**Multiple caster for vertical gels, 180 x 160 mm plates**

**Who needs it and why**
- Protein labs pour polyacrylamide gels one at a time. That is slow, and no two gels are alike.
- They need a casting box that holds ten glass sandwiches upright and casts all of them in one filling.

**What goes in**
- Plates 180 wide, 160 high and 3.2 mm (1/8 inch) thick, two to a sandwich.
- Spacers 0.75, 1 or 1.5 mm thick and 20 mm wide, along both side edges. The gel between them is 140 mm wide.
- Part loads too. Labs may use their own spare glass to fill up.

**Goals**
- Casts uniform gels and gradient gels. Gradients come from a pump through hose of 3.2 mm bore and must be alike in all ten.
- With ten uniform gels, at most 50 ml of solution is left outside the sandwiches.
- No leak overnight when filled to the top of the plates. Unset solution is toxic.
- The liquid level can be seen. No metal touches the solution.
- Set gels come out without prying.
- Opens and closes by hand, without tools, at 45 N or less.

**Limits**
- Bench space, ready to fill: 300 wide, 125 deep, 215 mm high.
- Empty mass: 1.7 kg.
- 4 to 45 °C. Washed in weak detergent and distilled water. Alcohol and autoclaving are not promised.

**Business**
- 500 a year.
- Works cost: 140 euros or less.
- Tooling: 15,000 euros for the whole product.
- We are an acrylic sheet workshop with three-axis mills. Moulded parts are bought in.

**Design reasoning**

**What the glass and the liquid ask**

A sandwich with 1.5 mm spacers is 2 × 3.175 + 1.5 = 7.85 mm thick, so ten are 78.5 mm. They weigh about 45 N, and with the gel the floor carries 50 N.

The solution stands some 170 mm high, which gives 1.7 kPa at the bottom. On the front wall that is ½ × 9.81 kN/m³ × 0.166² × 0.195 m = 26 N, plus a little lower down. I take 30 N. The load is small, so leaks are the problem, not strength.

**One stack, opened from the front**

Two stacks of five side by side would need two 182 mm rooms, 364 mm in all, against the 300 allowed. So it is one stack, front to back, in a room 182 wide, 80 deep and 161 high. The plates have 2 mm of side play in total.

A box open only at the top would be simplest to seal, but the set gel would hold the stack in it. I make the whole front a loose face plate. The box is loaded lying on its back and stood up to fill. Afterwards the stack comes out through the front as a block.

**Feeding ten sandwiches at once**

A gradient poured from above would mix as it falls, so it must rise from below. The plates stand on two 17 mm ledges, under the spacers, and bridge a V in the floor 148 wide and 12 deep. The V holds ½ × 148 × 12 × 80 = 71 ml, half as much as a square trough. A port at its point, with a 2.2 mm bore and a barb for the hose, feeds it. It sits in the face plate, since a port in the floor would need tall feet.

For uniform gels those 71 ml would be waste and would break the 50 ml limit. A loose silicone plug takes up 69 ml. A groove 4 wide and 5 deep along its top carries solution poured into one sandwich to all the others.

**A chamber from sheet**

A mould for a box this size does not fit the tooling budget. Milling it from solid would turn 3.9 kg of acrylic into a chamber of about 1 kg. So floor, back and two sides are milled from cast acrylic and cemented. Acrylic is clear, stands the detergent, and is our trade.

The sides are 12 mm, to take the clamps. The back needs only 6: the stack and the liquid push on it with about 86 N, about 2 MPa in a strip across it. A 12 mm back would bring the box to 1.76 kg. The floor is 22, which is the V plus 10 mm below it for seal and screws.

The edges to be cemented are milled, because solvent cement crazes a laser-cut edge. The front is skimmed and grooved only after cementing, so that the seal's groove crosses the joints without a step.

**A seal that closes before the plate stops**

A flat gasket cut from sheet would waste most of the sheet. I use a bought silicone sponge cord, 4.5 mm thick and about 530 long, in a groove 4.2 wide and 2.8 deep. It runs down one side, under the V and up the other, and stands 1.7 mm proud.

The stack is made up to 80.5 mm, 0.5 proud of the rim, and there it stops the face plate. The cord is then squeezed to 3.3 mm, or 27%. With no stack the plate's top can reach the rim, and the squeeze there is 38%. At 35 kPa the cord presses far harder than the liquid.

**Clamps at the sides, screws below**

The cord pushes back with 35 kPa × 4.5 × 530 mm = 83 N and the liquid with 30 N, so the clamps must give more than 113 N. Screws all round would be slow, and would not follow the foam as it settles. Four spring clamps do. Their jaws press 98 mm from the middle and the cord lies at 97.5, so they press in line with it.

Each clamp is two levers on a rivet, with a coil spring between the tabs. The spring is shortened from 26 to 17 mm at about 3.5 N/mm and gives 32 N. At the lips that is 32 × 16.5 / 12.5 = 42 N, or 169 N for four. Each lip drops behind a 0.8 mm rim, one in the face plate and one in a slot in the side, so the clamp cannot slide off. An 18° pinch lifts each lip about 1.8 mm and takes about 40 N with the finger 21 mm from the rivet.

One lever shape serves both halves: turned over, its single lug enters the other's fork. So one small mould makes all 4,000 a year, in glass-filled nylon.

Clamps alone leave the lower edge free over 196 mm. A 50 mm strip of the 9 mm plate would bow about 0.5 mm there and leave the cord only 16% squeezed. Two nylon thumb screws hold that edge. They pull the plate onto two lands 0.5 mm proud, level with the stack, so their force goes into the floor and does not lever the plate off the glass. At 300 N each, on 88 mm² of land, that is 3.4 MPa. Their holes lie outside the cord. The plate has open notches, whose round ends hang it on the screws at the right height.

**Making up the stack**

Three polycarbonate sheets of 2 mm and three of 0.5 add up to 7.5 mm in steps of 0.5. One die cuts both. Ten sandwiches with 1.5 spacers need one 2 mm sheet. With 1 mm spacers they need 7 mm of sheets, and with 0.75 two spare glass plates and 3 mm of sheets. An 11 mm acrylic block stands in for missing sandwiches.

**Bought parts and assembly**

Cord, feet, rivets, thumb screws, barbed port, its O-ring, its cap and a locking pinch clamp for the hose are bought. The feet are 3 mm high, which keeps the screw heads 1.5 mm off the bench.

1. Cement back and sides to the floor in a squaring jig. Cure and anneal.
2. Skim, groove, chamfer, drill and tap the front in one set-up. Polish.
3. Stick on the feet, lay in the plug, press in the cord.
4. Screw the port, with its O-ring, into the face plate.
5. Rivet the clamps with their springs inside.
6. Start the screws, hang the face plate on them and put on the clamps from the sides. Tighten the screws, fit the cap and test with water. Pack the hose clamp with the caster.

**Check against the brief**

- Ten sandwiches: met for all three spacers; 0.75 mm needs the lab's spare glass.
- Part loads: met. Eight gels with 1.5 spacers, or nine with thinner ones, need only the block and sheets; other part loads need spare glass.
- Solution outside the sandwiches: met. Side play holds 26 ml, the V beside the plug 2 and the front joint 1, so 29 ml; a stack made up 0.5 mm short adds 14.
- Gradients alike in all ten: to be tested.
- No leak overnight: to be tested.
- Level visible, no metal in the solution: met. Springs and rivets are outside the seal.
- Gels out without prying: to be tested.
- By hand, 45 N: met by calculation for freeing a clamp. The lips clear their rims at about 40 N, even with the finger right over the spring; a full pinch there would take 50 N. A thumb screw takes 300 N × 0.2 × 5 mm = 300 N·mm, or 23 N a finger on its 13 mm head. The face plate weighs 4 N, and the cord holds it with an estimated 2 N.
- Size: met with the port capped, at 270 wide over the clamps, 110 deep over the port's cap and 194 high over the cord's spare end. Missed for gradients: the barb ends at 107.5, and the 32 mm pinch clamp in line with it makes about 140, against 125. The port needs an elbow, or the buyer must be asked whether the hose counts.
- Empty mass: met, at 1.49 kg without block and sheets.
- Temperature and washing: met by the choice of materials: the most tender, acrylic and soft PVC, serve to 60 °C or more, against 45, and stand weak detergent. Alcohol and autoclaving are ruled out.
- Cost and tooling: not costed. Before release the parts must be priced against 140 euros, and the tools for lever, plug and sheets against 15,000. The cemented chamber, the single lever shape, the shared die and the bought parts serve them.

Weak spots that stay open, and that the instructions must cover:

- The stack must be made up with care. If it stands prouder than the lands, the screws press on the glass, so the user rounds down.
- The screws must be started before the face plate goes on; without them only clamp friction carries it.
- The port has no valve, so the hose is pinched after filling. If the pinch slipped before the gels set, toxic solution would run out, so each caster comes with a plastic pinch clamp that locks. It takes hose of 6.4 mm outside diameter and must be threaded on before the hose goes on the barb. Its hold overnight is still to be tested; if it slips, the port needs a valve. The buyer must also be asked for the hose's outside diameter.

design.py (build123d, millimetres) builds the pieces and their assembly, and ends with product, the parts list, where each made piece names the folder of its shop programs. Its other words: bodies: what moves as one, the first standing still; joins: how the copies of a body hold; joints: a tree, each at 0 in the pose drawn; after: joints that move first; holds_by: the pair that keeps a setting, or hand, or load; loose: taken away before the rest moves; stops: copies that meet at the end of a range; springs: their two ends; order: each copy with the way it comes from, and how far; show: about six seconds of the product at work; set: formed after fitting; comes_out: pulls right out; beside: lies by the product; bends: pressed aside as the other moves; carries: the load of its use; yearly: how many are made in a year; spec: the ratings, loads, sizes and flows of such a product; turn: leaves its place by turning.

FILE: design.py
"""Multiple gel caster for ten sandwiches of 180 x 160 mm plates."""
import math

from build123d import *


# Chamber
PLATE_W, PLATE_H, PLATE_PLAY = 180, 160, 1
ROOM_W, ROOM_D, ROOM_H = PLATE_W + 2 * PLATE_PLAY, 80, PLATE_H + PLATE_PLAY  # ten sandwiches of 1/8 inch glass with 1.5 spacers are 78.5 deep
SIDE_T, BACK_T, FLOOR_T, FACE_T = 12, 6, 22, 9
WIDTH, DEPTH, HEIGHT = ROOM_W + 2 * SIDE_T, ROOM_D + BACK_T, FLOOR_T + ROOM_H
V_W, V_DEPTH = 148, 12
V_ANGLE = math.degrees(math.atan2(V_DEPTH, V_W / 2))
LEAD_IN = 0.5  # round the mouth, for the glass
FOOT_W, FOOT_R, FOOT_INSET = 20, 1.5, 5
FOOT_T = 3

# Fillers of the plates' size: they make a stack up, in steps of 0.5, until it stands as proud of the rim as the lands
BLOCK_T, THICK_SHEET_T, THIN_SHEET_T, SHEET_R = 11, 2, 0.5, 3
THICK_SHEETS, THIN_SHEETS = 3, 3

# Gasket: its centre line runs down the sides and under the V
CORD_D, CORD_TAIL = 4.5, 8  # the spare end stands above the rim on the right
GROOVE_W, GROOVE_DEPTH = 4.2, 2.8  # the groove grips the cord, which is squeezed 27% on a stack and 38% at the rim
FACE_GAP = 0.5  # where the stack and the lands stop the face plate; with no stack the clamps draw its top on to the rim
CORD_OUT, CORD_DOWN, CORD_BEND_R = 6.5, 4.5, 20

# Filler plug
PLUG_W, PLUG_D = 141, ROOM_D - 0.6
CHANNEL_W, CHANNEL_DEPTH, CHANNEL_R = 4, 5, 0.5

# Inlet port and thumb screws
THREAD, THREAD_PITCH, TAP_DRILL = 5, 0.8, 4.2  # M5
PORT_Z, PORT_BORE = 11.5, 2.2
PORT_THREAD_L = 8  # it ends within the thinnest sheet
RING_BORE, RING_CORD, GLAND_D, GLAND_L = 4, 1, 5.6, 1.6  # O-ring on the port's neck, squeezed 20% in a counterbore: finger-tight seals it
GLAND_MOUTH, GLAND_CONE = 6.1, 60  # leads the O-ring in
HEX_AF, HEX_L = 7, 2.5
STEM_D, BARB_D, TIP_D, STEM_L, BARB_L = 3.4, 4, 3, 3.5, 6  # barb for hose of 3.2 (1/8 inch) bore
SCREW_X, SCREW_Z = 36.5, 5
SCREW_TAP_DEPTH, SCREW_HOLE_DEPTH = 15, 18
LAND_W, LAND_H = 20, 7  # as proud as the stack: the screws tighten on these and cannot lever the face plate off the glass
NOTCH_W, NOTCH_H = 8, SCREW_Z + THREAD / 2  # their round ends hang the face plate on the screws, level with the rim
SCREW_L, HEAD_D, HEAD_L, FLUTES, FLUTE_D = 20, 13, 10, 20, 1
CAP_BORE, CAP_WALL, CAP_L = 3.6, 1, 11  # stretches over the barb
HOSE_D, HOSE_CLAMP_W = 6.4, 10  # the hose's outside, and the locking clamp that shuts it after filling

# Clamp lever, from its pivot: x toward the tab, -y outward
WALL, EDGE_R, CORNER_R, CREASE_R, ROOT_R, DRAFT = 3, 0.8, 2, 6, 0.8, 1
JAW_L, JAW_H, JAW_Y = 13.5, 44, 6.5
TAB_L, TAB_H, TAB_Y = 24.5, 24.5, 8.5
SHOULDER_X, RAMP_X, WAIST_X = -0.5, 8.5, 15
BEAD_R, BEAD_H, BEAD_X = 1.6, 0.6, 22.3
GRIPS, GRIP_X, GRIP_PITCH, GRIP_R, GRIP_DEPTH = 8, 16.5, 1, 1.5, 0.05
LIP_W, LIP_Y, LIP_DRAFT = 2, 5, 8
LUG_R, LUG_T, LUG_FLARE, LUG_Z, LUG_PITCH = 3.5, 2.2, 10, 9, 2.1
HEEL_X, HEEL_Y, HEEL_W, HEEL_H = -5.5, 0.5, 2.2, 6  # off the caster the heels meet and keep the spring loaded
RIVET_D, RIVET_L, RIVET_GRIP, PIVOT_BORE = 3, 26, 24.3, 3.2  # semi-tubular rivet, set with end play
RIVET_HEAD_D, RIVET_HEAD_H, RIVET_BORE, RIVET_BORE_L, RIVET_ROLL_D, RIVET_ROLL_H = 5.5, 0.9, 2.1, 1.2, 4.5, 0.7
SPRING_X, SPRING_D, WIRE_D = 16.5, 11, 1.2
COILS, SPRING_FREE = 5.5, 26  # 32 N as fitted, 42 N at the lips
PINCH = 18  # degrees, until the spring bosses meet
BOSS_D, BOSS_TIP_D, BOSS_BORE = 7.8, 7, 4
BOSS_Y = (SPRING_X + BOSS_TIP_D / 2) * math.tan(math.radians(PINCH / 2))

# Clamp seats
SEAT_PITCH, SEAT_DEPTH = 91, 7
SEAT_Z = [HEIGHT / 2 + way * SEAT_PITCH / 2 for way in (1, -1)]
CLAMP_X, CLAMP_Y, CLAMP_RISE = WIDTH / 2 - SEAT_DEPTH + 1 + JAW_L, 0.5, 4
RECESS_L, RECESS_R = 57, 3.5
CATCH_W, CATCH_DEPTH = 4, 0.8  # grooves in the face plate and the sides that keep the jaws' lips
RECESS_DEPTH = FACE_T + FACE_GAP + CLAMP_Y - LIP_Y - CATCH_DEPTH
SLOT_L, SLOT_W, UNDERCUT_W = 62, 7, 6
SLOT_Y, UNDERCUT_Y = CLAMP_Y + LIP_Y + CATCH_DEPTH + SLOT_W / 2, CLAMP_Y + LIP_Y + UNDERCUT_W / 2


def cord_line():
    """The gasket's centre line on the chamber's front face, from the left rim round to the right."""
    x, z = ROOM_W / 2 + CORD_OUT, FLOOR_T - CORD_DOWN
    corners = [(-x, HEIGHT), (-x, z), (-V_W / 2, z), (0, z - V_DEPTH), (V_W / 2, z), (x, z), (x, HEIGHT + CORD_TAIL)]
    with BuildLine(Plane.XZ) as line:
        FilletPolyline(corners, radius=[CORD_OUT, *[CORD_BEND_R] * 3, CORD_OUT])
    return line.wire()


def cord_groove():
    with BuildPart() as groove:
        with BuildSketch(Plane.XY.offset(HEIGHT)):
            with Locations((-ROOM_W / 2 - CORD_OUT, 0)):
                Rectangle(GROOVE_W, 2 * GROOVE_DEPTH)
        sweep(path=cord_line())
    return groove.part


def mouth():
    """The corners of the chamber's opening on its front face, from above the left rim round to the right."""
    x, top = ROOM_W / 2, HEIGHT + SIDE_T
    return [(-x, top), (-x, FLOOR_T), (-V_W / 2, FLOOR_T), (0, FLOOR_T - V_DEPTH), (V_W / 2, FLOOR_T), (x, FLOOR_T), (x, top)]


def lead_in():
    with BuildPart() as bevel:
        with BuildSketch():
            Polygon(*mouth(), align=None)
            offset(amount=LEAD_IN, kind=Kind.INTERSECTION)
        extrude(amount=2 * LEAD_IN, taper=45)
    return Rot(90, 180, 0) * bevel.part


def make_floor():
    front_cuts = [cord_groove(), lead_in()]
    with BuildPart() as floor:
        Box(ROOM_W, ROOM_D, FLOOR_T, align=(Align.CENTER, Align.MIN, Align.MIN))
        with BuildSketch(Plane.XZ):
            Polygon((-V_W / 2, FLOOR_T), (0, FLOOR_T - V_DEPTH), (V_W / 2, FLOOR_T), align=None)
        extrude(amount=-ROOM_D, mode=Mode.SUBTRACT)
        add(front_cuts, mode=Mode.SUBTRACT)
        with BuildSketch(Plane.XZ):  # lands
            with Locations((-SCREW_X, LAND_H / 2), (SCREW_X, LAND_H / 2)):
                Rectangle(LAND_W, LAND_H)
        extrude(amount=FACE_GAP)
        with Locations(Plane.XZ):  # tapped for the thumb screws, on the dry side of the cord
            with Locations((-SCREW_X, SCREW_Z), (SCREW_X, SCREW_Z)):
                Hole(THREAD / 2, SCREW_TAP_DEPTH)
                Hole(TAP_DRILL / 2, SCREW_HOLE_DEPTH)
    return floor.part


def make_right_side():
    front_cuts = [Pos(-ROOM_W / 2, 0, 0) * cut for cut in (cord_groove(), lead_in())]
    with BuildPart() as side:
        Box(SIDE_T, DEPTH, HEIGHT, align=Align.MIN)
        add(front_cuts, mode=Mode.SUBTRACT)
        with BuildSketch(Plane.YZ.offset(SIDE_T)):  # slots for the rear jaws
            with Locations(*[(SLOT_Y, z) for z in SEAT_Z]):
                SlotOverall(SLOT_L, SLOT_W, rotation=90)
        extrude(amount=-SEAT_DEPTH, mode=Mode.SUBTRACT)
        with BuildSketch(Plane.YZ.offset(SIDE_T - SEAT_DEPTH)):  # undercuts for their lips
            with Locations(*[(UNDERCUT_Y, z) for z in SEAT_Z]):
                SlotCenterToCenter(SLOT_L - SLOT_W, UNDERCUT_W, rotation=90)
        extrude(amount=CATCH_W, mode=Mode.SUBTRACT)
    return side.part


def make_left_side():
    return mirror(make_right_side(), Plane.YZ)


def make_back():
    with BuildPart() as back:
        Box(ROOM_W, BACK_T, HEIGHT, align=(Align.CENTER, Align.MIN, Align.MIN))
    return back.part


def make_face_plate():
    front = Plane.XZ.offset(FACE_T)
    with BuildPart() as plate:
        with BuildSketch(Plane.XZ):
            Rectangle(WIDTH, HEIGHT, align=(Align.CENTER, Align.MIN))
            with Locations((-SCREW_X, 0), (SCREW_X, 0)):  # open notches: the screws need only be slackened
                SlotOverall(2 * NOTCH_H, NOTCH_W, rotation=90, mode=Mode.SUBTRACT)
            with Locations((0, PORT_Z)):
                Circle(THREAD / 2, mode=Mode.SUBTRACT)
        extrude(amount=FACE_T)
        with Locations(front), Locations((0, PORT_Z)):
            CounterSinkHole(GLAND_D / 2, GLAND_MOUTH / 2, GLAND_L, GLAND_CONE)
        with BuildSketch(front):  # recesses for the front jaws
            with Locations((0, HEIGHT / 2)), GridLocations(WIDTH, SEAT_PITCH, 2, 2):
                RectangleRounded(2 * SEAT_DEPTH, RECESS_L, RECESS_R)
        extrude(amount=-RECESS_DEPTH, mode=Mode.SUBTRACT)
        with BuildSketch(front):  # grooves for their lips
            with Locations((0, HEIGHT / 2)), GridLocations(WIDTH - 2 * SEAT_DEPTH + CATCH_W, SEAT_PITCH, 2, 2):
                SlotCenterToCenter(RECESS_L - 2 * RECESS_R, CATCH_W, rotation=90)
        extrude(amount=-RECESS_DEPTH - CATCH_DEPTH, mode=Mode.SUBTRACT)
    return plate.part


def make_gasket():
    with BuildPart() as gasket:
        with BuildSketch(Plane.XY.offset(HEIGHT)):
            with Locations((-ROOM_W / 2 - CORD_OUT, 0)):
                Circle(CORD_D / 2)
        sweep(path=cord_line())
    return gasket.part


def make_plug():
    land = V_DEPTH * (1 - PLUG_W / V_W)
    with BuildPart() as plug:
        with BuildSketch(Plane.XZ):
            Polygon((-PLUG_W / 2, 0), (-PLUG_W / 2, -land), (0, -V_DEPTH), (PLUG_W / 2, -land), (PLUG_W / 2, 0), align=None)
            RectangleRounded(CHANNEL_W, 2 * CHANNEL_DEPTH, CHANNEL_R, mode=Mode.SUBTRACT)  # feeds all the sandwiches
        extrude(amount=PLUG_D / 2, both=True)
    return plug.part


def make_space_saver():
    with BuildPart() as block:
        Box(PLATE_W, PLATE_H, BLOCK_T, align=(Align.CENTER, Align.CENTER, Align.MIN))
    return block.part


def make_filler_sheet(thickness):
    with BuildPart() as sheet:
        with BuildSketch():
            RectangleRounded(PLATE_W, PLATE_H, SHEET_R)
        extrude(amount=thickness)
    return sheet.part


def lever_face(y, reach=0):
    """The lever's inner face in plan (jaw, ramp, tab), y further out and reach longer at each end."""
    return [(-JAW_L - reach, -JAW_Y - y), (SHOULDER_X, -JAW_Y - y), (RAMP_X, -TAB_Y - y), (TAB_L + reach, -TAB_Y - y)]


def lug():
    """A pivot lug: it flares into the lever's wall and is drafted on both faces."""
    root, flare = JAW_Y + WALL * 2 / 3, math.radians(LUG_FLARE)
    x, y = LUG_R * math.cos(flare), LUG_R * math.sin(flare)
    base = x + (root + y) * math.tan(flare)
    tip = LUG_T / 2 - 2 * root * math.tan(math.radians(DRAFT))
    with BuildPart() as piece:
        with BuildSketch():
            with BuildLine():
                Polyline((-x, y), (-base, -root), (base, -root), (x, y))
                ThreePointArc((x, y), (0, LUG_R), (-x, y))
            make_face()
        extrude(amount=LUG_T, both=True)
        with BuildSketch(Plane.YZ):
            Polygon((-root, -LUG_T / 2), (root, -tip), (root, tip), (-root, LUG_T / 2), align=None)
        extrude(amount=root, both=True, mode=Mode.INTERSECT)
    return piece.part


def make_lever(drilled=True):
    """One shape for both levers: turned over, its single lug enters the other's fork."""
    jaw, bead_y = Plane.XZ.offset(JAW_Y), BEAD_R - BEAD_H - TAB_Y - WALL
    with BuildPart() as lever:
        with BuildSketch() as plan:
            Polygon(*lever_face(WALL, 1), *lever_face(0, 1)[::-1], align=None)
            fillet(plan.vertices().filter_by_position(Axis.X, SHOULDER_X, RAMP_X), CREASE_R)
        extrude(amount=JAW_H, both=True)
        with BuildSketch(jaw) as outline:
            with BuildLine():
                Polyline((-JAW_L, 0), (-JAW_L, JAW_H / 2), (SHOULDER_X, JAW_H / 2))
                TangentArc((WAIST_X, TAB_H / 2), (SHOULDER_X, JAW_H / 2), tangent=(-1, 0))
                Polyline((WAIST_X, TAB_H / 2), (TAB_L, TAB_H / 2), (TAB_L, 0))
                mirror(about=Plane.XZ)
            make_face()
            fillet([v for v in outline.vertices() if abs(v.Y) > 1 and abs(v.X - WAIST_X) > 1], CORNER_R)
        extrude(amount=TAB_Y, taper=DRAFT, mode=Mode.INTERSECT)
        outer = [e for f in lever.faces() if f.normal_at().Y < -0.5 for e in f.edges()]
        fillet([e for e in outer if outer.count(e) == 1], EDGE_R)
        with Locations((0, 0, LUG_Z + LUG_PITCH), (0, 0, LUG_Z - LUG_PITCH), (0, 0, -LUG_Z)):  # fork and single lug
            add(lug())
        fillet(lever.edges(Select.NEW), ROOT_R)
        with BuildSketch(jaw):  # heel
            with Locations((HEEL_X, 0)):
                RectangleRounded(HEEL_W, HEEL_H, EDGE_R)
        extrude(amount=HEEL_Y - JAW_Y, taper=DRAFT)
        fillet(lever.edges(Select.LAST).group_by(Axis.Y)[0], ROOT_R)
        with BuildSketch(jaw):  # lip
            with Locations((LIP_W / 2 - JAW_L, 0)):
                Rectangle(LIP_W, JAW_H - 2 * CORNER_R)
        extrude(amount=LIP_Y - JAW_Y, taper=LIP_DRAFT)
        with BuildSketch():  # hollow boss: it seats the spring and ends the pinch
            with Locations((SPRING_X, 0)):
                Polygon((BOSS_BORE / 2, -TAB_Y), (BOSS_D / 2, -TAB_Y), (BOSS_TIP_D / 2, -BOSS_Y),
                        ((BOSS_BORE + BOSS_D - BOSS_TIP_D) / 2, -BOSS_Y), align=None)
        revolve(axis=Axis((SPRING_X, 0, 0), (0, 1, 0)))
        fillet(lever.edges(Select.LAST).group_by(Axis.Y)[0], ROOT_R / 2)
        with BuildSketch(Plane.YZ.offset(BEAD_X)):  # bead that keeps the finger on the tab
            with Locations((bead_y, 0)):
                SlotOverall(TAB_H - 2 * EDGE_R, 2 * BEAD_R, rotation=90)
                Rectangle(BEAD_R, TAB_H, align=(Align.MIN, Align.CENTER), mode=Mode.SUBTRACT)
        revolve(axis=Axis((BEAD_X, bead_y, 0), (0, 0, 1)))
        with Locations((GRIP_X, GRIP_DEPTH - GRIP_R - TAB_Y - WALL)), GridLocations(GRIP_PITCH, 0, GRIPS, 1):  # fine flutes for the finger
            Cylinder(GRIP_R, JAW_H, mode=Mode.SUBTRACT)
        if drilled:
            Hole(PIVOT_BORE / 2)
    return lever.part


def make_spring():
    with BuildPart() as spring:
        with BuildSketch():
            Circle(SPRING_D / 2)
            Circle(SPRING_D / 2 - WIRE_D, mode=Mode.SUBTRACT)
        extrude(amount=2 * TAB_Y)
    return spring.part


def make_rivet():
    """As set, with its end rolled over."""
    top, end = RIVET_GRIP / 2, -RIVET_GRIP / 2 - RIVET_ROLL_H
    with BuildPart() as rivet:
        with BuildSketch(Plane.XZ):
            with BuildLine():
                Polyline((0, top + RIVET_HEAD_H), (0, end + RIVET_BORE_L), (RIVET_BORE / 2, end + RIVET_BORE_L), (RIVET_BORE / 2, end),
                         (RIVET_ROLL_D / 2, end), (RIVET_ROLL_D / 2, -top), (RIVET_D / 2, -top), (RIVET_D / 2, top),
                         (RIVET_HEAD_D / 2, top), (RIVET_HEAD_D / 2, top + RIVET_HEAD_H / 4))
                TangentArc((0, top + RIVET_HEAD_H), (RIVET_HEAD_D / 2, top + RIVET_HEAD_H / 4), tangent=(1, 0))
            make_face()
        revolve(axis=Axis.Z)
    return rivet.part


def make_port():
    neck = HEX_L + STEM_L
    with BuildPart() as port:
        with BuildSketch(Plane.XZ):
            Polygon((0, -PORT_THREAD_L), (THREAD / 2, -PORT_THREAD_L), (THREAD / 2, -GLAND_L),
                    (RING_BORE / 2, -GLAND_L), (RING_BORE / 2, HEX_L), (STEM_D / 2, HEX_L), (STEM_D / 2, neck),
                    (BARB_D / 2, neck), (TIP_D / 2, neck + BARB_L), (0, neck + BARB_L), align=None)
        revolve(axis=Axis.Z)
        with BuildSketch():
            RegularPolygon(HEX_AF / 2, 6, major_radius=False, rotation=30)
        extrude(amount=HEX_L)
        Hole(PORT_BORE / 2)
    return port.part


def make_port_ring():
    with BuildPart() as ring:
        Torus((RING_BORE + RING_CORD) / 2, RING_CORD / 2)
    return ring.part


def make_foot():
    with BuildPart() as foot:
        with BuildSketch():
            RectangleRounded(FOOT_W, FOOT_W, FOOT_R)
        extrude(amount=FOOT_T)
    return foot.part


def make_thumb_screw():
    with BuildPart() as screw:
        with BuildSketch():
            Circle(HEAD_D / 2)
            with PolarLocations(HEAD_D / 2, FLUTES, start_angle=180 / FLUTES):
                Circle(FLUTE_D / 2, mode=Mode.SUBTRACT)
        extrude(amount=HEAD_L)
        Cylinder(THREAD / 2, SCREW_L, align=(Align.CENTER, Align.CENTER, Align.MAX))
    return screw.part


def make_cap():
    with BuildPart() as cap:
        for radius, length, mode in ((CAP_BORE / 2 + CAP_WALL, CAP_L + CAP_WALL, Mode.ADD), (CAP_BORE / 2, CAP_L, Mode.SUBTRACT)):
            with BuildSketch(Plane.XZ) as section:
                Rectangle(radius, length, align=Align.MIN)
                fillet(section.vertices().group_by(Axis.Y)[-1].sort_by(Axis.X)[-1], radius - CAP_WALL)
            revolve(axis=Axis.Z, mode=mode)
    return cap.part


def make_hose_clamp():
    """Open, lying on its side: pressed down, its arm pinches the hose and latches under the tooth."""
    with BuildPart() as clamp:
        with BuildSketch():
            Polygon((0, 0), (32, 0), (32, 16.5), (30, 16.5), (28.5, 12.5), (30, 12.5), (30, 2),
                    (24, 2), (22.5, 3.6), (21.5, 3.6), (20, 2), (2, 2), (2, 12),
                    (20, 15.3), (21.5, 10.4), (22.5, 10.4), (24, 16.1), (29, 17), (29, 19), (0, 13.6), align=None)
        extrude(amount=HOSE_CLAMP_W)
        with Locations((16, 7, HOSE_CLAMP_W / 2)):  # the hose runs through both ends
            Cylinder(HOSE_D / 2 + 0.1, 40, rotation=(0, 90, 0), mode=Mode.SUBTRACT)
    return clamp.part


# Clamps 1 and 2 on the right, 3 and 4 on the left: number, side, height of the pivot's middle
CLAMPS = [(2 * i + k + 1, way, FOOT_T + z + CLAMP_RISE) for i, way in enumerate((1, -1)) for k, z in enumerate(SEAT_Z)]
# Screws, cap, hose clamp and fillers lie behind the chamber until it is loaded
BENCH_Y = DEPTH + HEAD_D / 2 + 2
PILE_X, PILE_Y = 20, BENCH_Y + HEAD_D + PLATE_H / 2

if __name__ == "__main__":
    lever, spring, rivet, foot, screw = make_lever(), make_spring(), make_rivet(), make_foot(), make_thumb_screw()
    chamber = Pos(0, 0, FOOT_T)
    port = chamber * Pos(0, -FACE_GAP - FACE_T, PORT_Z) * Rot(90, 0, 0)
    clamps = [Pos(way * CLAMP_X, CLAMP_Y, z) * Rot(0, 90 - 90 * way, 0) for n, way, z in CLAMPS]
    pair = [Rot(0, 0, 0), Rot(180, 0, 0)]  # front lever, rear lever
    feet = GridLocations(WIDTH - FOOT_W - 2 * FOOT_INSET, DEPTH - FOOT_W - 2 * FOOT_INSET, 2, 2)
    pile = Pos(PILE_X, PILE_Y, 0)
    thick, thin = make_filler_sheet(THICK_SHEET_T), make_filler_sheet(THIN_SHEET_T)
    assembly = Compound(children=[
        chamber * make_floor(),  # Floor-1
        chamber * Pos(ROOM_W / 2, 0, 0) * make_right_side(),  # Right side-1
        chamber * Pos(-ROOM_W / 2, 0, 0) * make_left_side(),  # Left side-1
        chamber * Pos(0, ROOM_D, 0) * make_back(),  # Back-1
        *[Pos(0, DEPTH / 2, 0) * place * foot for place in feet],  # Foot
        chamber * Pos(0, GROOVE_DEPTH - CORD_D / 2, 0) * make_gasket(),  # Gasket-1
        chamber * Pos(0, ROOM_D / 2, FLOOR_T) * make_plug(),  # Filler plug-1
        chamber * Pos(0, -FACE_GAP, 0) * make_face_plate(),  # Face plate-1
        port * make_port(),  # Inlet port-1
        port * Pos(0, 0, RING_CORD / 2 - GLAND_L) * make_port_ring(),  # Port O-ring-1
        *[place * turn * lever for place in clamps for turn in pair],  # Clamp lever
        *[place * rivet for place in clamps],  # Clamp rivet
        *[place * Pos(SPRING_X, TAB_Y, 0) * Rot(90, 0, 0) * spring for place in clamps],  # Clamp spring
        *[Pos(way * SCREW_X, BENCH_Y, HEAD_D / 2) * Rot(0, way * 90, 0) * screw for way in (1, -1)],  # Thumb screw
        Pos(0, BENCH_Y, 0) * make_cap(),  # Port cap-1
        Pos(-WIDTH / 2, DEPTH + 2, 0) * make_hose_clamp(),  # Hose clamp-1
        pile * make_space_saver(),  # Space saver-1
        *[pile * Pos(0, 0, BLOCK_T + k * THICK_SHEET_T) * thick for k in range(THICK_SHEETS)],  # Thick filler sheet
        *[pile * Pos(0, 0, BLOCK_T + THICK_SHEETS * THICK_SHEET_T + k * THIN_SHEET_T) * thin for k in range(THIN_SHEETS)],  # Thin filler sheet
    ])

RED = "#e0231c plastic"
CLAMP_OFF, FACE_OFF, CORD_OFF, PLUG_OFF, FILLER_OFF = 30, 60, 20, 180, 20
FINGER_X = 21
clamps_off = {move: value for n, way, z in CLAMPS for move, value in ((f"pinch {n}", PINCH), (f"clamp {n}.turn", PINCH / 2), (f"clamp {n}.slide", CLAMP_OFF))}
fillers = ["Space saver-1", *[f"Thick filler sheet-{k + 1}" for k in range(THICK_SHEETS)], *[f"Thin filler sheet-{k + 1}" for k in range(THIN_SHEETS)]]

product = {
    "name": "Multiple gel caster for 180 x 160 mm plates",
    "yearly": 500,
    "pieces": {
        "Floor": {"folder": "floor", "material": "acrylic", "finish": "clear"},
        "Right side": {"folder": "right_side", "material": "acrylic", "finish": "clear"},
        "Left side": {"folder": "left_side", "material": "acrylic", "finish": "clear"},
        "Back": {"folder": "back", "material": "acrylic", "finish": "clear"},
        "Face plate": {"folder": "face_plate", "material": "acrylic", "finish": "clear"},
        "Space saver": {"folder": "space_saver", "material": "acrylic", "finish": "clear"},
        "Thick filler sheet": {"folder": "thick_filler_sheet", "material": "PC", "finish": "clear"},
        "Thin filler sheet": {"folder": "thin_filler_sheet", "material": "PC", "finish": "clear"},
        "Filler plug": {"folder": "filler_plug", "material": "silicone", "finish": "#f0561e rubber"},
        "Clamp lever": {"folder": "clamp_lever", "material": "PA6-GF30", "finish": RED},
        "Clamp spring": {"folder": "clamp_spring", "material": "stainless steel 304", "finish": "stainless steel"},
        "Foot": {"bought": f"self-adhesive rubber foot {FOOT_W} x {FOOT_W} x {FOOT_T}, square", "material": "rubber EPDM", "finish": "#55585c rubber", "grams": 1.4},
        "Gasket": {"bought": f"closed-cell silicone sponge cord {CORD_D} x {cord_line().length:.0f}, 35 kPa at 25% squeeze", "material": "foam", "finish": "#7d858a rubber", "grams": 2},
        "Port cap": {"bought": f"dip-moulded soft vinyl cap {CAP_BORE} x {CAP_L}", "material": "PVC", "finish": "black rubber", "grams": 0.2},
        "Hose clamp": {"bought": f"locking pinch clamp for hose of {HOSE_D} outside, nylon", "material": "PA6", "finish": "#ece8dc plastic", "grams": 2},
        "Clamp rivet": {"bought": f"semi-tubular rivet {RIVET_D} x {RIVET_L}, oval head, stainless", "material": "stainless steel 304", "finish": "stainless steel", "grams": 1.5, "set": True},
        "Inlet port": {"bought": "hose barb fitting M5, hose 3.2 mm, nylon", "material": "PA6", "finish": RED, "grams": 0.3,
                       "threads": [{"male": True, "d": THREAD, "pitch": THREAD_PITCH, "from": [0, 0, -GLAND_L], "to": [0, 0, -PORT_THREAD_L]}]},
        "Port O-ring": {"bought": f"ORING {RING_BORE}x{RING_CORD}", "material": "silicone", "finish": "#c8402a rubber"},
        "Thumb screw": {"bought": f"knurled thumb screw M5 x {SCREW_L}, nylon", "material": "PA6", "finish": "#ece8dc plastic", "grams": 2,
                        "threads": [{"male": True, "d": THREAD, "pitch": THREAD_PITCH, "from": [0, 0, 0], "to": [0, 0, -SCREW_L]}]},
    },
    "beside": ["Thumb screw-1", "Thumb screw-2", "Port cap-1", "Hose clamp-1"],  # for casting, the screws go into the floor and the cap or a hose with its clamp onto the port
    "bodies": {
        "chamber": ["Floor-1"], "face plate": ["Face plate-1", "Inlet port-1", "Port O-ring-1"], "gasket": ["Gasket-1"], "plug": ["Filler plug-1"],
        **{f"front lever {n}": [f"Clamp lever-{2 * n - 1}"] for n, way, z in CLAMPS},
        **{f"rear lever {n}": [f"Clamp lever-{2 * n}", f"Clamp rivet-{n}", f"Clamp spring-{n}"] for n, way, z in CLAMPS},
        **{f"filler {k}": [filler] for k, filler in enumerate(fillers, 1)},
    },
    "joins": [
        # Solvent cement, in a squaring jig. The chamber is then annealed, and its front is skimmed, grooved and tapped as one
        *[[side, other, "glue"] for side in ("Right side-1", "Left side-1") for other in ("Floor-1", "Back-1")],
        ["Back-1", "Floor-1", "glue"],
        *[[f"Foot-{n}", other, "glue"] for n in range(1, 5) for other in ("Floor-1", "Left side-1" if n < 3 else "Right side-1")],
        # The rivet is rolled over with end play and is free to turn in both levers
        *[[f"Clamp rivet-{n}", f"Clamp lever-{2 * n}", "stake"] for n, way, z in CLAMPS],
    ],
    "joints": [
        # A clamp grips by its spring and both lips; its rear lever takes half of the pinch, and then it is free in the hand, with no guide
        *[{"name": f"clamp {n}", "type": "turn-slide", "on": "chamber", "moves": f"rear lever {n}", "at": [way * CLAMP_X, CLAMP_Y, z], "axis": [way, 0, 0], "about": [0, 0, -way],
           "range": {"turn": [0, PINCH / 2], "slide": [0, CLAMP_OFF]}, "after": {f"pinch {n}": PINCH, f"clamp {n}.turn": PINCH / 2}, "loose": True,
           "holds_by": [f"Clamp lever-{2 * n - 1}", "Face plate-1"]} for n, way, z in CLAMPS],
        # Off the caster the levers close 9 degrees further, onto their heels
        *[{"name": f"pinch {n}", "type": "hinge", "on": f"rear lever {n}", "moves": f"front lever {n}", "at": [way * CLAMP_X, CLAMP_Y, z], "axis": [0, 0, way],
           "range": [0, PINCH]} for n, way, z in CLAMPS],
        # The face plate has no guide: it is lifted off; if the thumb screws are in, they are slackened and it slides up off them first
        {"name": "face plate", "type": "slide", "on": "chamber", "moves": "face plate", "at": [0, 0, HEIGHT / 2], "axis": [0, -1, 0],
         "range": [0, FACE_OFF], "after": clamps_off, "comes_out": True, "holds_by": ["Clamp lever-1", "Face plate-1"]},
        # The cord is limp and is peeled out from one end
        {"name": "gasket", "type": "slide", "on": "chamber", "moves": "gasket", "at": [0, 0, HEIGHT / 2], "axis": [0, -1, 0],
         "range": [0, CORD_OFF], "after": {**clamps_off, "face plate": FACE_OFF}, "comes_out": True, "holds_by": ["Gasket-1", "Floor-1"]},
        {"name": "plug", "type": "slide", "on": "chamber", "moves": "plug", "at": [0, ROOM_D / 2, FOOT_T + FLOOR_T], "axis": [0, 0, 1],
         "range": [0, PLUG_OFF], "after": {**clamps_off, "face plate": FACE_OFF}, "loose": True},
        # The fillers lie in a pile on the bench, and are picked off from the top as the stack needs them
        *[{"name": f"filler {k}", "type": "slide", "on": "chamber", "moves": f"filler {k}", "at": [PILE_X, PILE_Y, BLOCK_T], "axis": [0, 0, 1],
           "range": [0, FILLER_OFF], "after": {f"filler {above + 1}": FILLER_OFF for above in range(k, len(fillers))}, "loose": True} for k in range(1, len(fillers) + 1)],
    ],
    "stops": [stop for n, way, z in CLAMPS for stop in (
        {"joint": f"pinch {n}", "at": 0, "between": [f"Clamp lever-{2 * n - 1}", "Face plate-1"]},
        {"joint": f"pinch {n}", "at": PINCH, "between": [f"Clamp lever-{2 * n - 1}", f"Clamp lever-{2 * n}"]})],
    "bends": [["Gasket-1", "Face plate-1"]],
    "springs": [{"copy": f"Clamp spring-{n}", "from": [f"rear lever {n}", [way * (CLAMP_X + SPRING_X), CLAMP_Y + TAB_Y, z]],
                 "to": [f"front lever {n}", [way * (CLAMP_X + SPRING_X), CLAMP_Y - TAB_Y, z]]} for n, way, z in CLAMPS],
    "order": [
        {"put": ["Floor-1"]},
        {"put": ["Back-1"], "from": [0, 1, 0], "travel": 20},
        {"put": ["Right side-1"], "from": [1, 0, 0], "travel": 20},
        {"put": ["Left side-1"], "from": [-1, 0, 0], "travel": 20},
        {"put": [f"Foot-{n}" for n in range(1, 5)], "from": [0, 0, -1], "travel": 10},
        {"put": ["Filler plug-1"], "from": [0, -1, 0], "travel": 90},
        {"put": ["Gasket-1"], "from": [0, -1, 0], "travel": CORD_OFF},
        {"group": "port", "steps": [{"put": ["Inlet port-1"]}, {"put": ["Port O-ring-1"], "from": [0, 1, 0], "travel": 12}]},  # stretched over the thread
        {"group": "face plate", "steps": [{"put": ["Face plate-1"]}, {"put": ["@port"], "from": [0, -1, 0], "travel": 12}]},
        {"put": ["@face plate"], "from": [0, -1, 0], "travel": FACE_OFF},
        *[step for n, way, z in CLAMPS for step in (
            {"group": f"clamp {n}", "steps": [
                {"put": [f"Clamp lever-{2 * n}"]},
                {"put": [f"Clamp spring-{n}"], "from": [0, -1, 0], "travel": 25},
                {"put": [f"Clamp lever-{2 * n - 1}"], "from": [0, -1, 0], "travel": 25},
                {"put": [f"Clamp rivet-{n}"], "from": [0, 0, way], "travel": 40}]},
            {"put": [f"@clamp {n}"], "from": [way, 0, 0], "travel": CLAMP_OFF})],  # it goes on pinched open
        {"put": ["Thumb screw-1", "Thumb screw-2", "Port cap-1", "Hose clamp-1"], "from": [0, 1, 0], "travel": 20},
        *[{"put": [filler], "from": [0, 0, 1], "travel": FILLER_OFF} for filler in fillers],
    ],
    "show": [
        {"move": {f"pinch {n}": PINCH for n, way, z in CLAMPS}, "seconds": 0.6},
        {"move": {f"clamp {n}.turn": PINCH / 2 for n, way, z in CLAMPS}, "seconds": 0.2},
        {"move": {f"clamp {n}.slide": CLAMP_OFF for n, way, z in CLAMPS}, "seconds": 0.7},
        {"move": {"face plate": FACE_OFF}, "seconds": 0.9},
        {"move": {"plug": PLUG_OFF}, "seconds": 1.2},
        {"move": {"plug": 0}, "seconds": 1},
        {"move": {"face plate": 0}, "seconds": 0.9},
        {"move": {f"clamp {n}.slide": 0 for n, way, z in CLAMPS}, "seconds": 0.7},
        {"move": {f"clamp {n}.turn": 0 for n, way, z in CLAMPS}, "seconds": 0.2},
        {"move": {f"pinch {n}": 0 for n, way, z in CLAMPS}, "seconds": 0.5},
    ],
    "carries": [{"on": ["Floor-1"], "newtons": 50}],  # twenty plates and the gel
    "spec": {
        "size": [2 * (CLAMP_X + TAB_L), None, FOOT_T + HEIGHT + CORD_TAIL], "grams": 2130,  # 1490 without the fillers
        "mates": [["Floor-1", "M5"]],
        "wetted": ["Floor-1", "Right side-1", "Left side-1", "Back-1", "Face plate-1", "Gasket-1", "Filler plug-1", "Inlet port-1", "Port O-ring-1", "Port cap-1", *fillers],
        "meets": ["water"], "range_c": [4, 45], "bar": 0.02,  # gel solution in water, and weak detergent
        "loads": [{"on": "Face plate-1", "newtons": 30, "way": [0, -1, 0], "at": [0, -FACE_GAP, FOOT_T + FLOOR_T + ROOM_H / 3]}],
        "flows": [{"of": "water", "bar": 0.02, "in": [0, -FACE_T - HEX_L - STEM_L - BARB_L + 1, FOOT_T + PORT_Z], "out": [0, ROOM_D / 2, FOOT_T + HEIGHT - 2],
                   "open": {"plug": PLUG_OFF, "face plate": 0, **dict.fromkeys(clamps_off, 0)}, "bore": 2}],  # bottom filling: in at the barb, and the air out at the open top
        "acts": [
            {"act": "spring clamp", "joint": "pinch 1", "from": 0, "to": PINCH, "grip": "Clamp lever-1", "at": [CLAMP_X + FINGER_X, CLAMP_Y - TAB_Y - WALL, CLAMPS[0][2]],
             "hold": "Clamp lever-2", "by": ["Clamp spring-1"], "curve": [[0, 0], [0.5, 23], [PINCH, 39]], "source": "worked"},
            {"act": "draw the pinched clamp off", "joint": "clamp 1.slide", "from": 0, "to": CLAMP_OFF, "grip": "Clamp lever-2", "at": [CLAMP_X + FINGER_X, CLAMP_Y + TAB_Y + WALL, CLAMPS[0][2]],
             "hold": "Right side-1", "by": [["Clamp lever-2", "Right side-1"]], "curve": [[0, 0.06], [SEAT_DEPTH, 0.06], [CLAMP_OFF, 0.04]], "source": "worked"},
            {"act": "take off the face plate", "joint": "face plate", "from": 0, "to": FACE_OFF, "grip": "Face plate-1", "at": [0, -FACE_GAP - FACE_T, HEIGHT],
             "hold": "Back-1", "by": [["Face plate-1", "Gasket-1"], "grease"], "curve": [[0, 0], [1.2, 2], [3, 0.1], [FACE_OFF, 0.1]], "source": "estimated"},  # the hand also carries its 4 N of weight
            {"act": "pull the gasket out to grease it", "joint": "gasket", "from": 0, "to": CORD_OFF, "grip": "Gasket-1", "at": [ROOM_W / 2 + CORD_OUT, GROOVE_DEPTH, FOOT_T + HEIGHT + CORD_TAIL / 2],
             "hold": "Back-1", "by": [["Gasket-1", "Right side-1"], ["Gasket-1", "Floor-1"], ["Gasket-1", "Left side-1"], "grease"], "curve": [[0, 0], [0.5, 4], [GROOVE_DEPTH, 0.1], [CORD_OFF, 0.1]], "source": "estimated"},
            {"act": "lift out the plug for bottom filling", "joint": "plug", "from": 0, "to": PLUG_OFF, "grip": "Filler plug-1", "at": [CHANNEL_W, 0.3, FOOT_T + FLOOR_T - 2],
             "hold": "Back-1", "by": ["suction"], "curve": [[0, 0], [0.5, 2], [3, 0.8], [PLUG_OFF, 0.8]], "source": "estimated"},
            {"act": "stack a sandwich on the ledges", "mate": "glass plates 180 x 160", "hold": "Back-1", "by": ["weight"], "curve": [[0, 4.3], [ROOM_D, 4.3]], "source": "worked"},
            {"act": "take a filler sheet to shim the stack", "joint": f"filler {len(fillers)}", "from": 0, "to": FILLER_OFF, "grip": fillers[-1],
             "at": [PILE_X + PLATE_W / 2, PILE_Y, BLOCK_T + THICK_SHEETS * THICK_SHEET_T + THIN_SHEETS * THIN_SHEET_T],
             "by": ["weight"], "curve": [[0, 0.17], [FILLER_OFF, 0.17]], "source": "worked"},
            {"act": "tighten a thumb screw", "mate": "thumb screw M5", "hold": "Floor-1", "by": ["thread friction", "seating of the face plate on its land"], "curve": [[0, 5], [540, 10], [720, 300]], "source": "estimated"},
            {"act": "push cap", "mate": "port cap", "hold": "Inlet port-1", "by": ["stretch over the barb"], "curve": [[0, 0], [4, 2], [BARB_L, 12], [BARB_L + STEM_L, 10]], "source": "estimated"},
            {"act": "hose on barb", "mate": "hose of 3.2 mm bore", "hold": "Inlet port-1", "by": ["stretch over the barb"], "curve": [[0, 0], [1, 2], [BARB_L, 18], [BARB_L + STEM_L, 16]], "source": "estimated"},
            {"act": "lift", "mate": "bench", "grip": "Back-1", "at": [0, DEPTH, HEIGHT - 10], "by": ["weight"], "curve": [[0, 0], [1, 14.5], [50, 14.5]], "source": "worked"},
        ],
    },
}
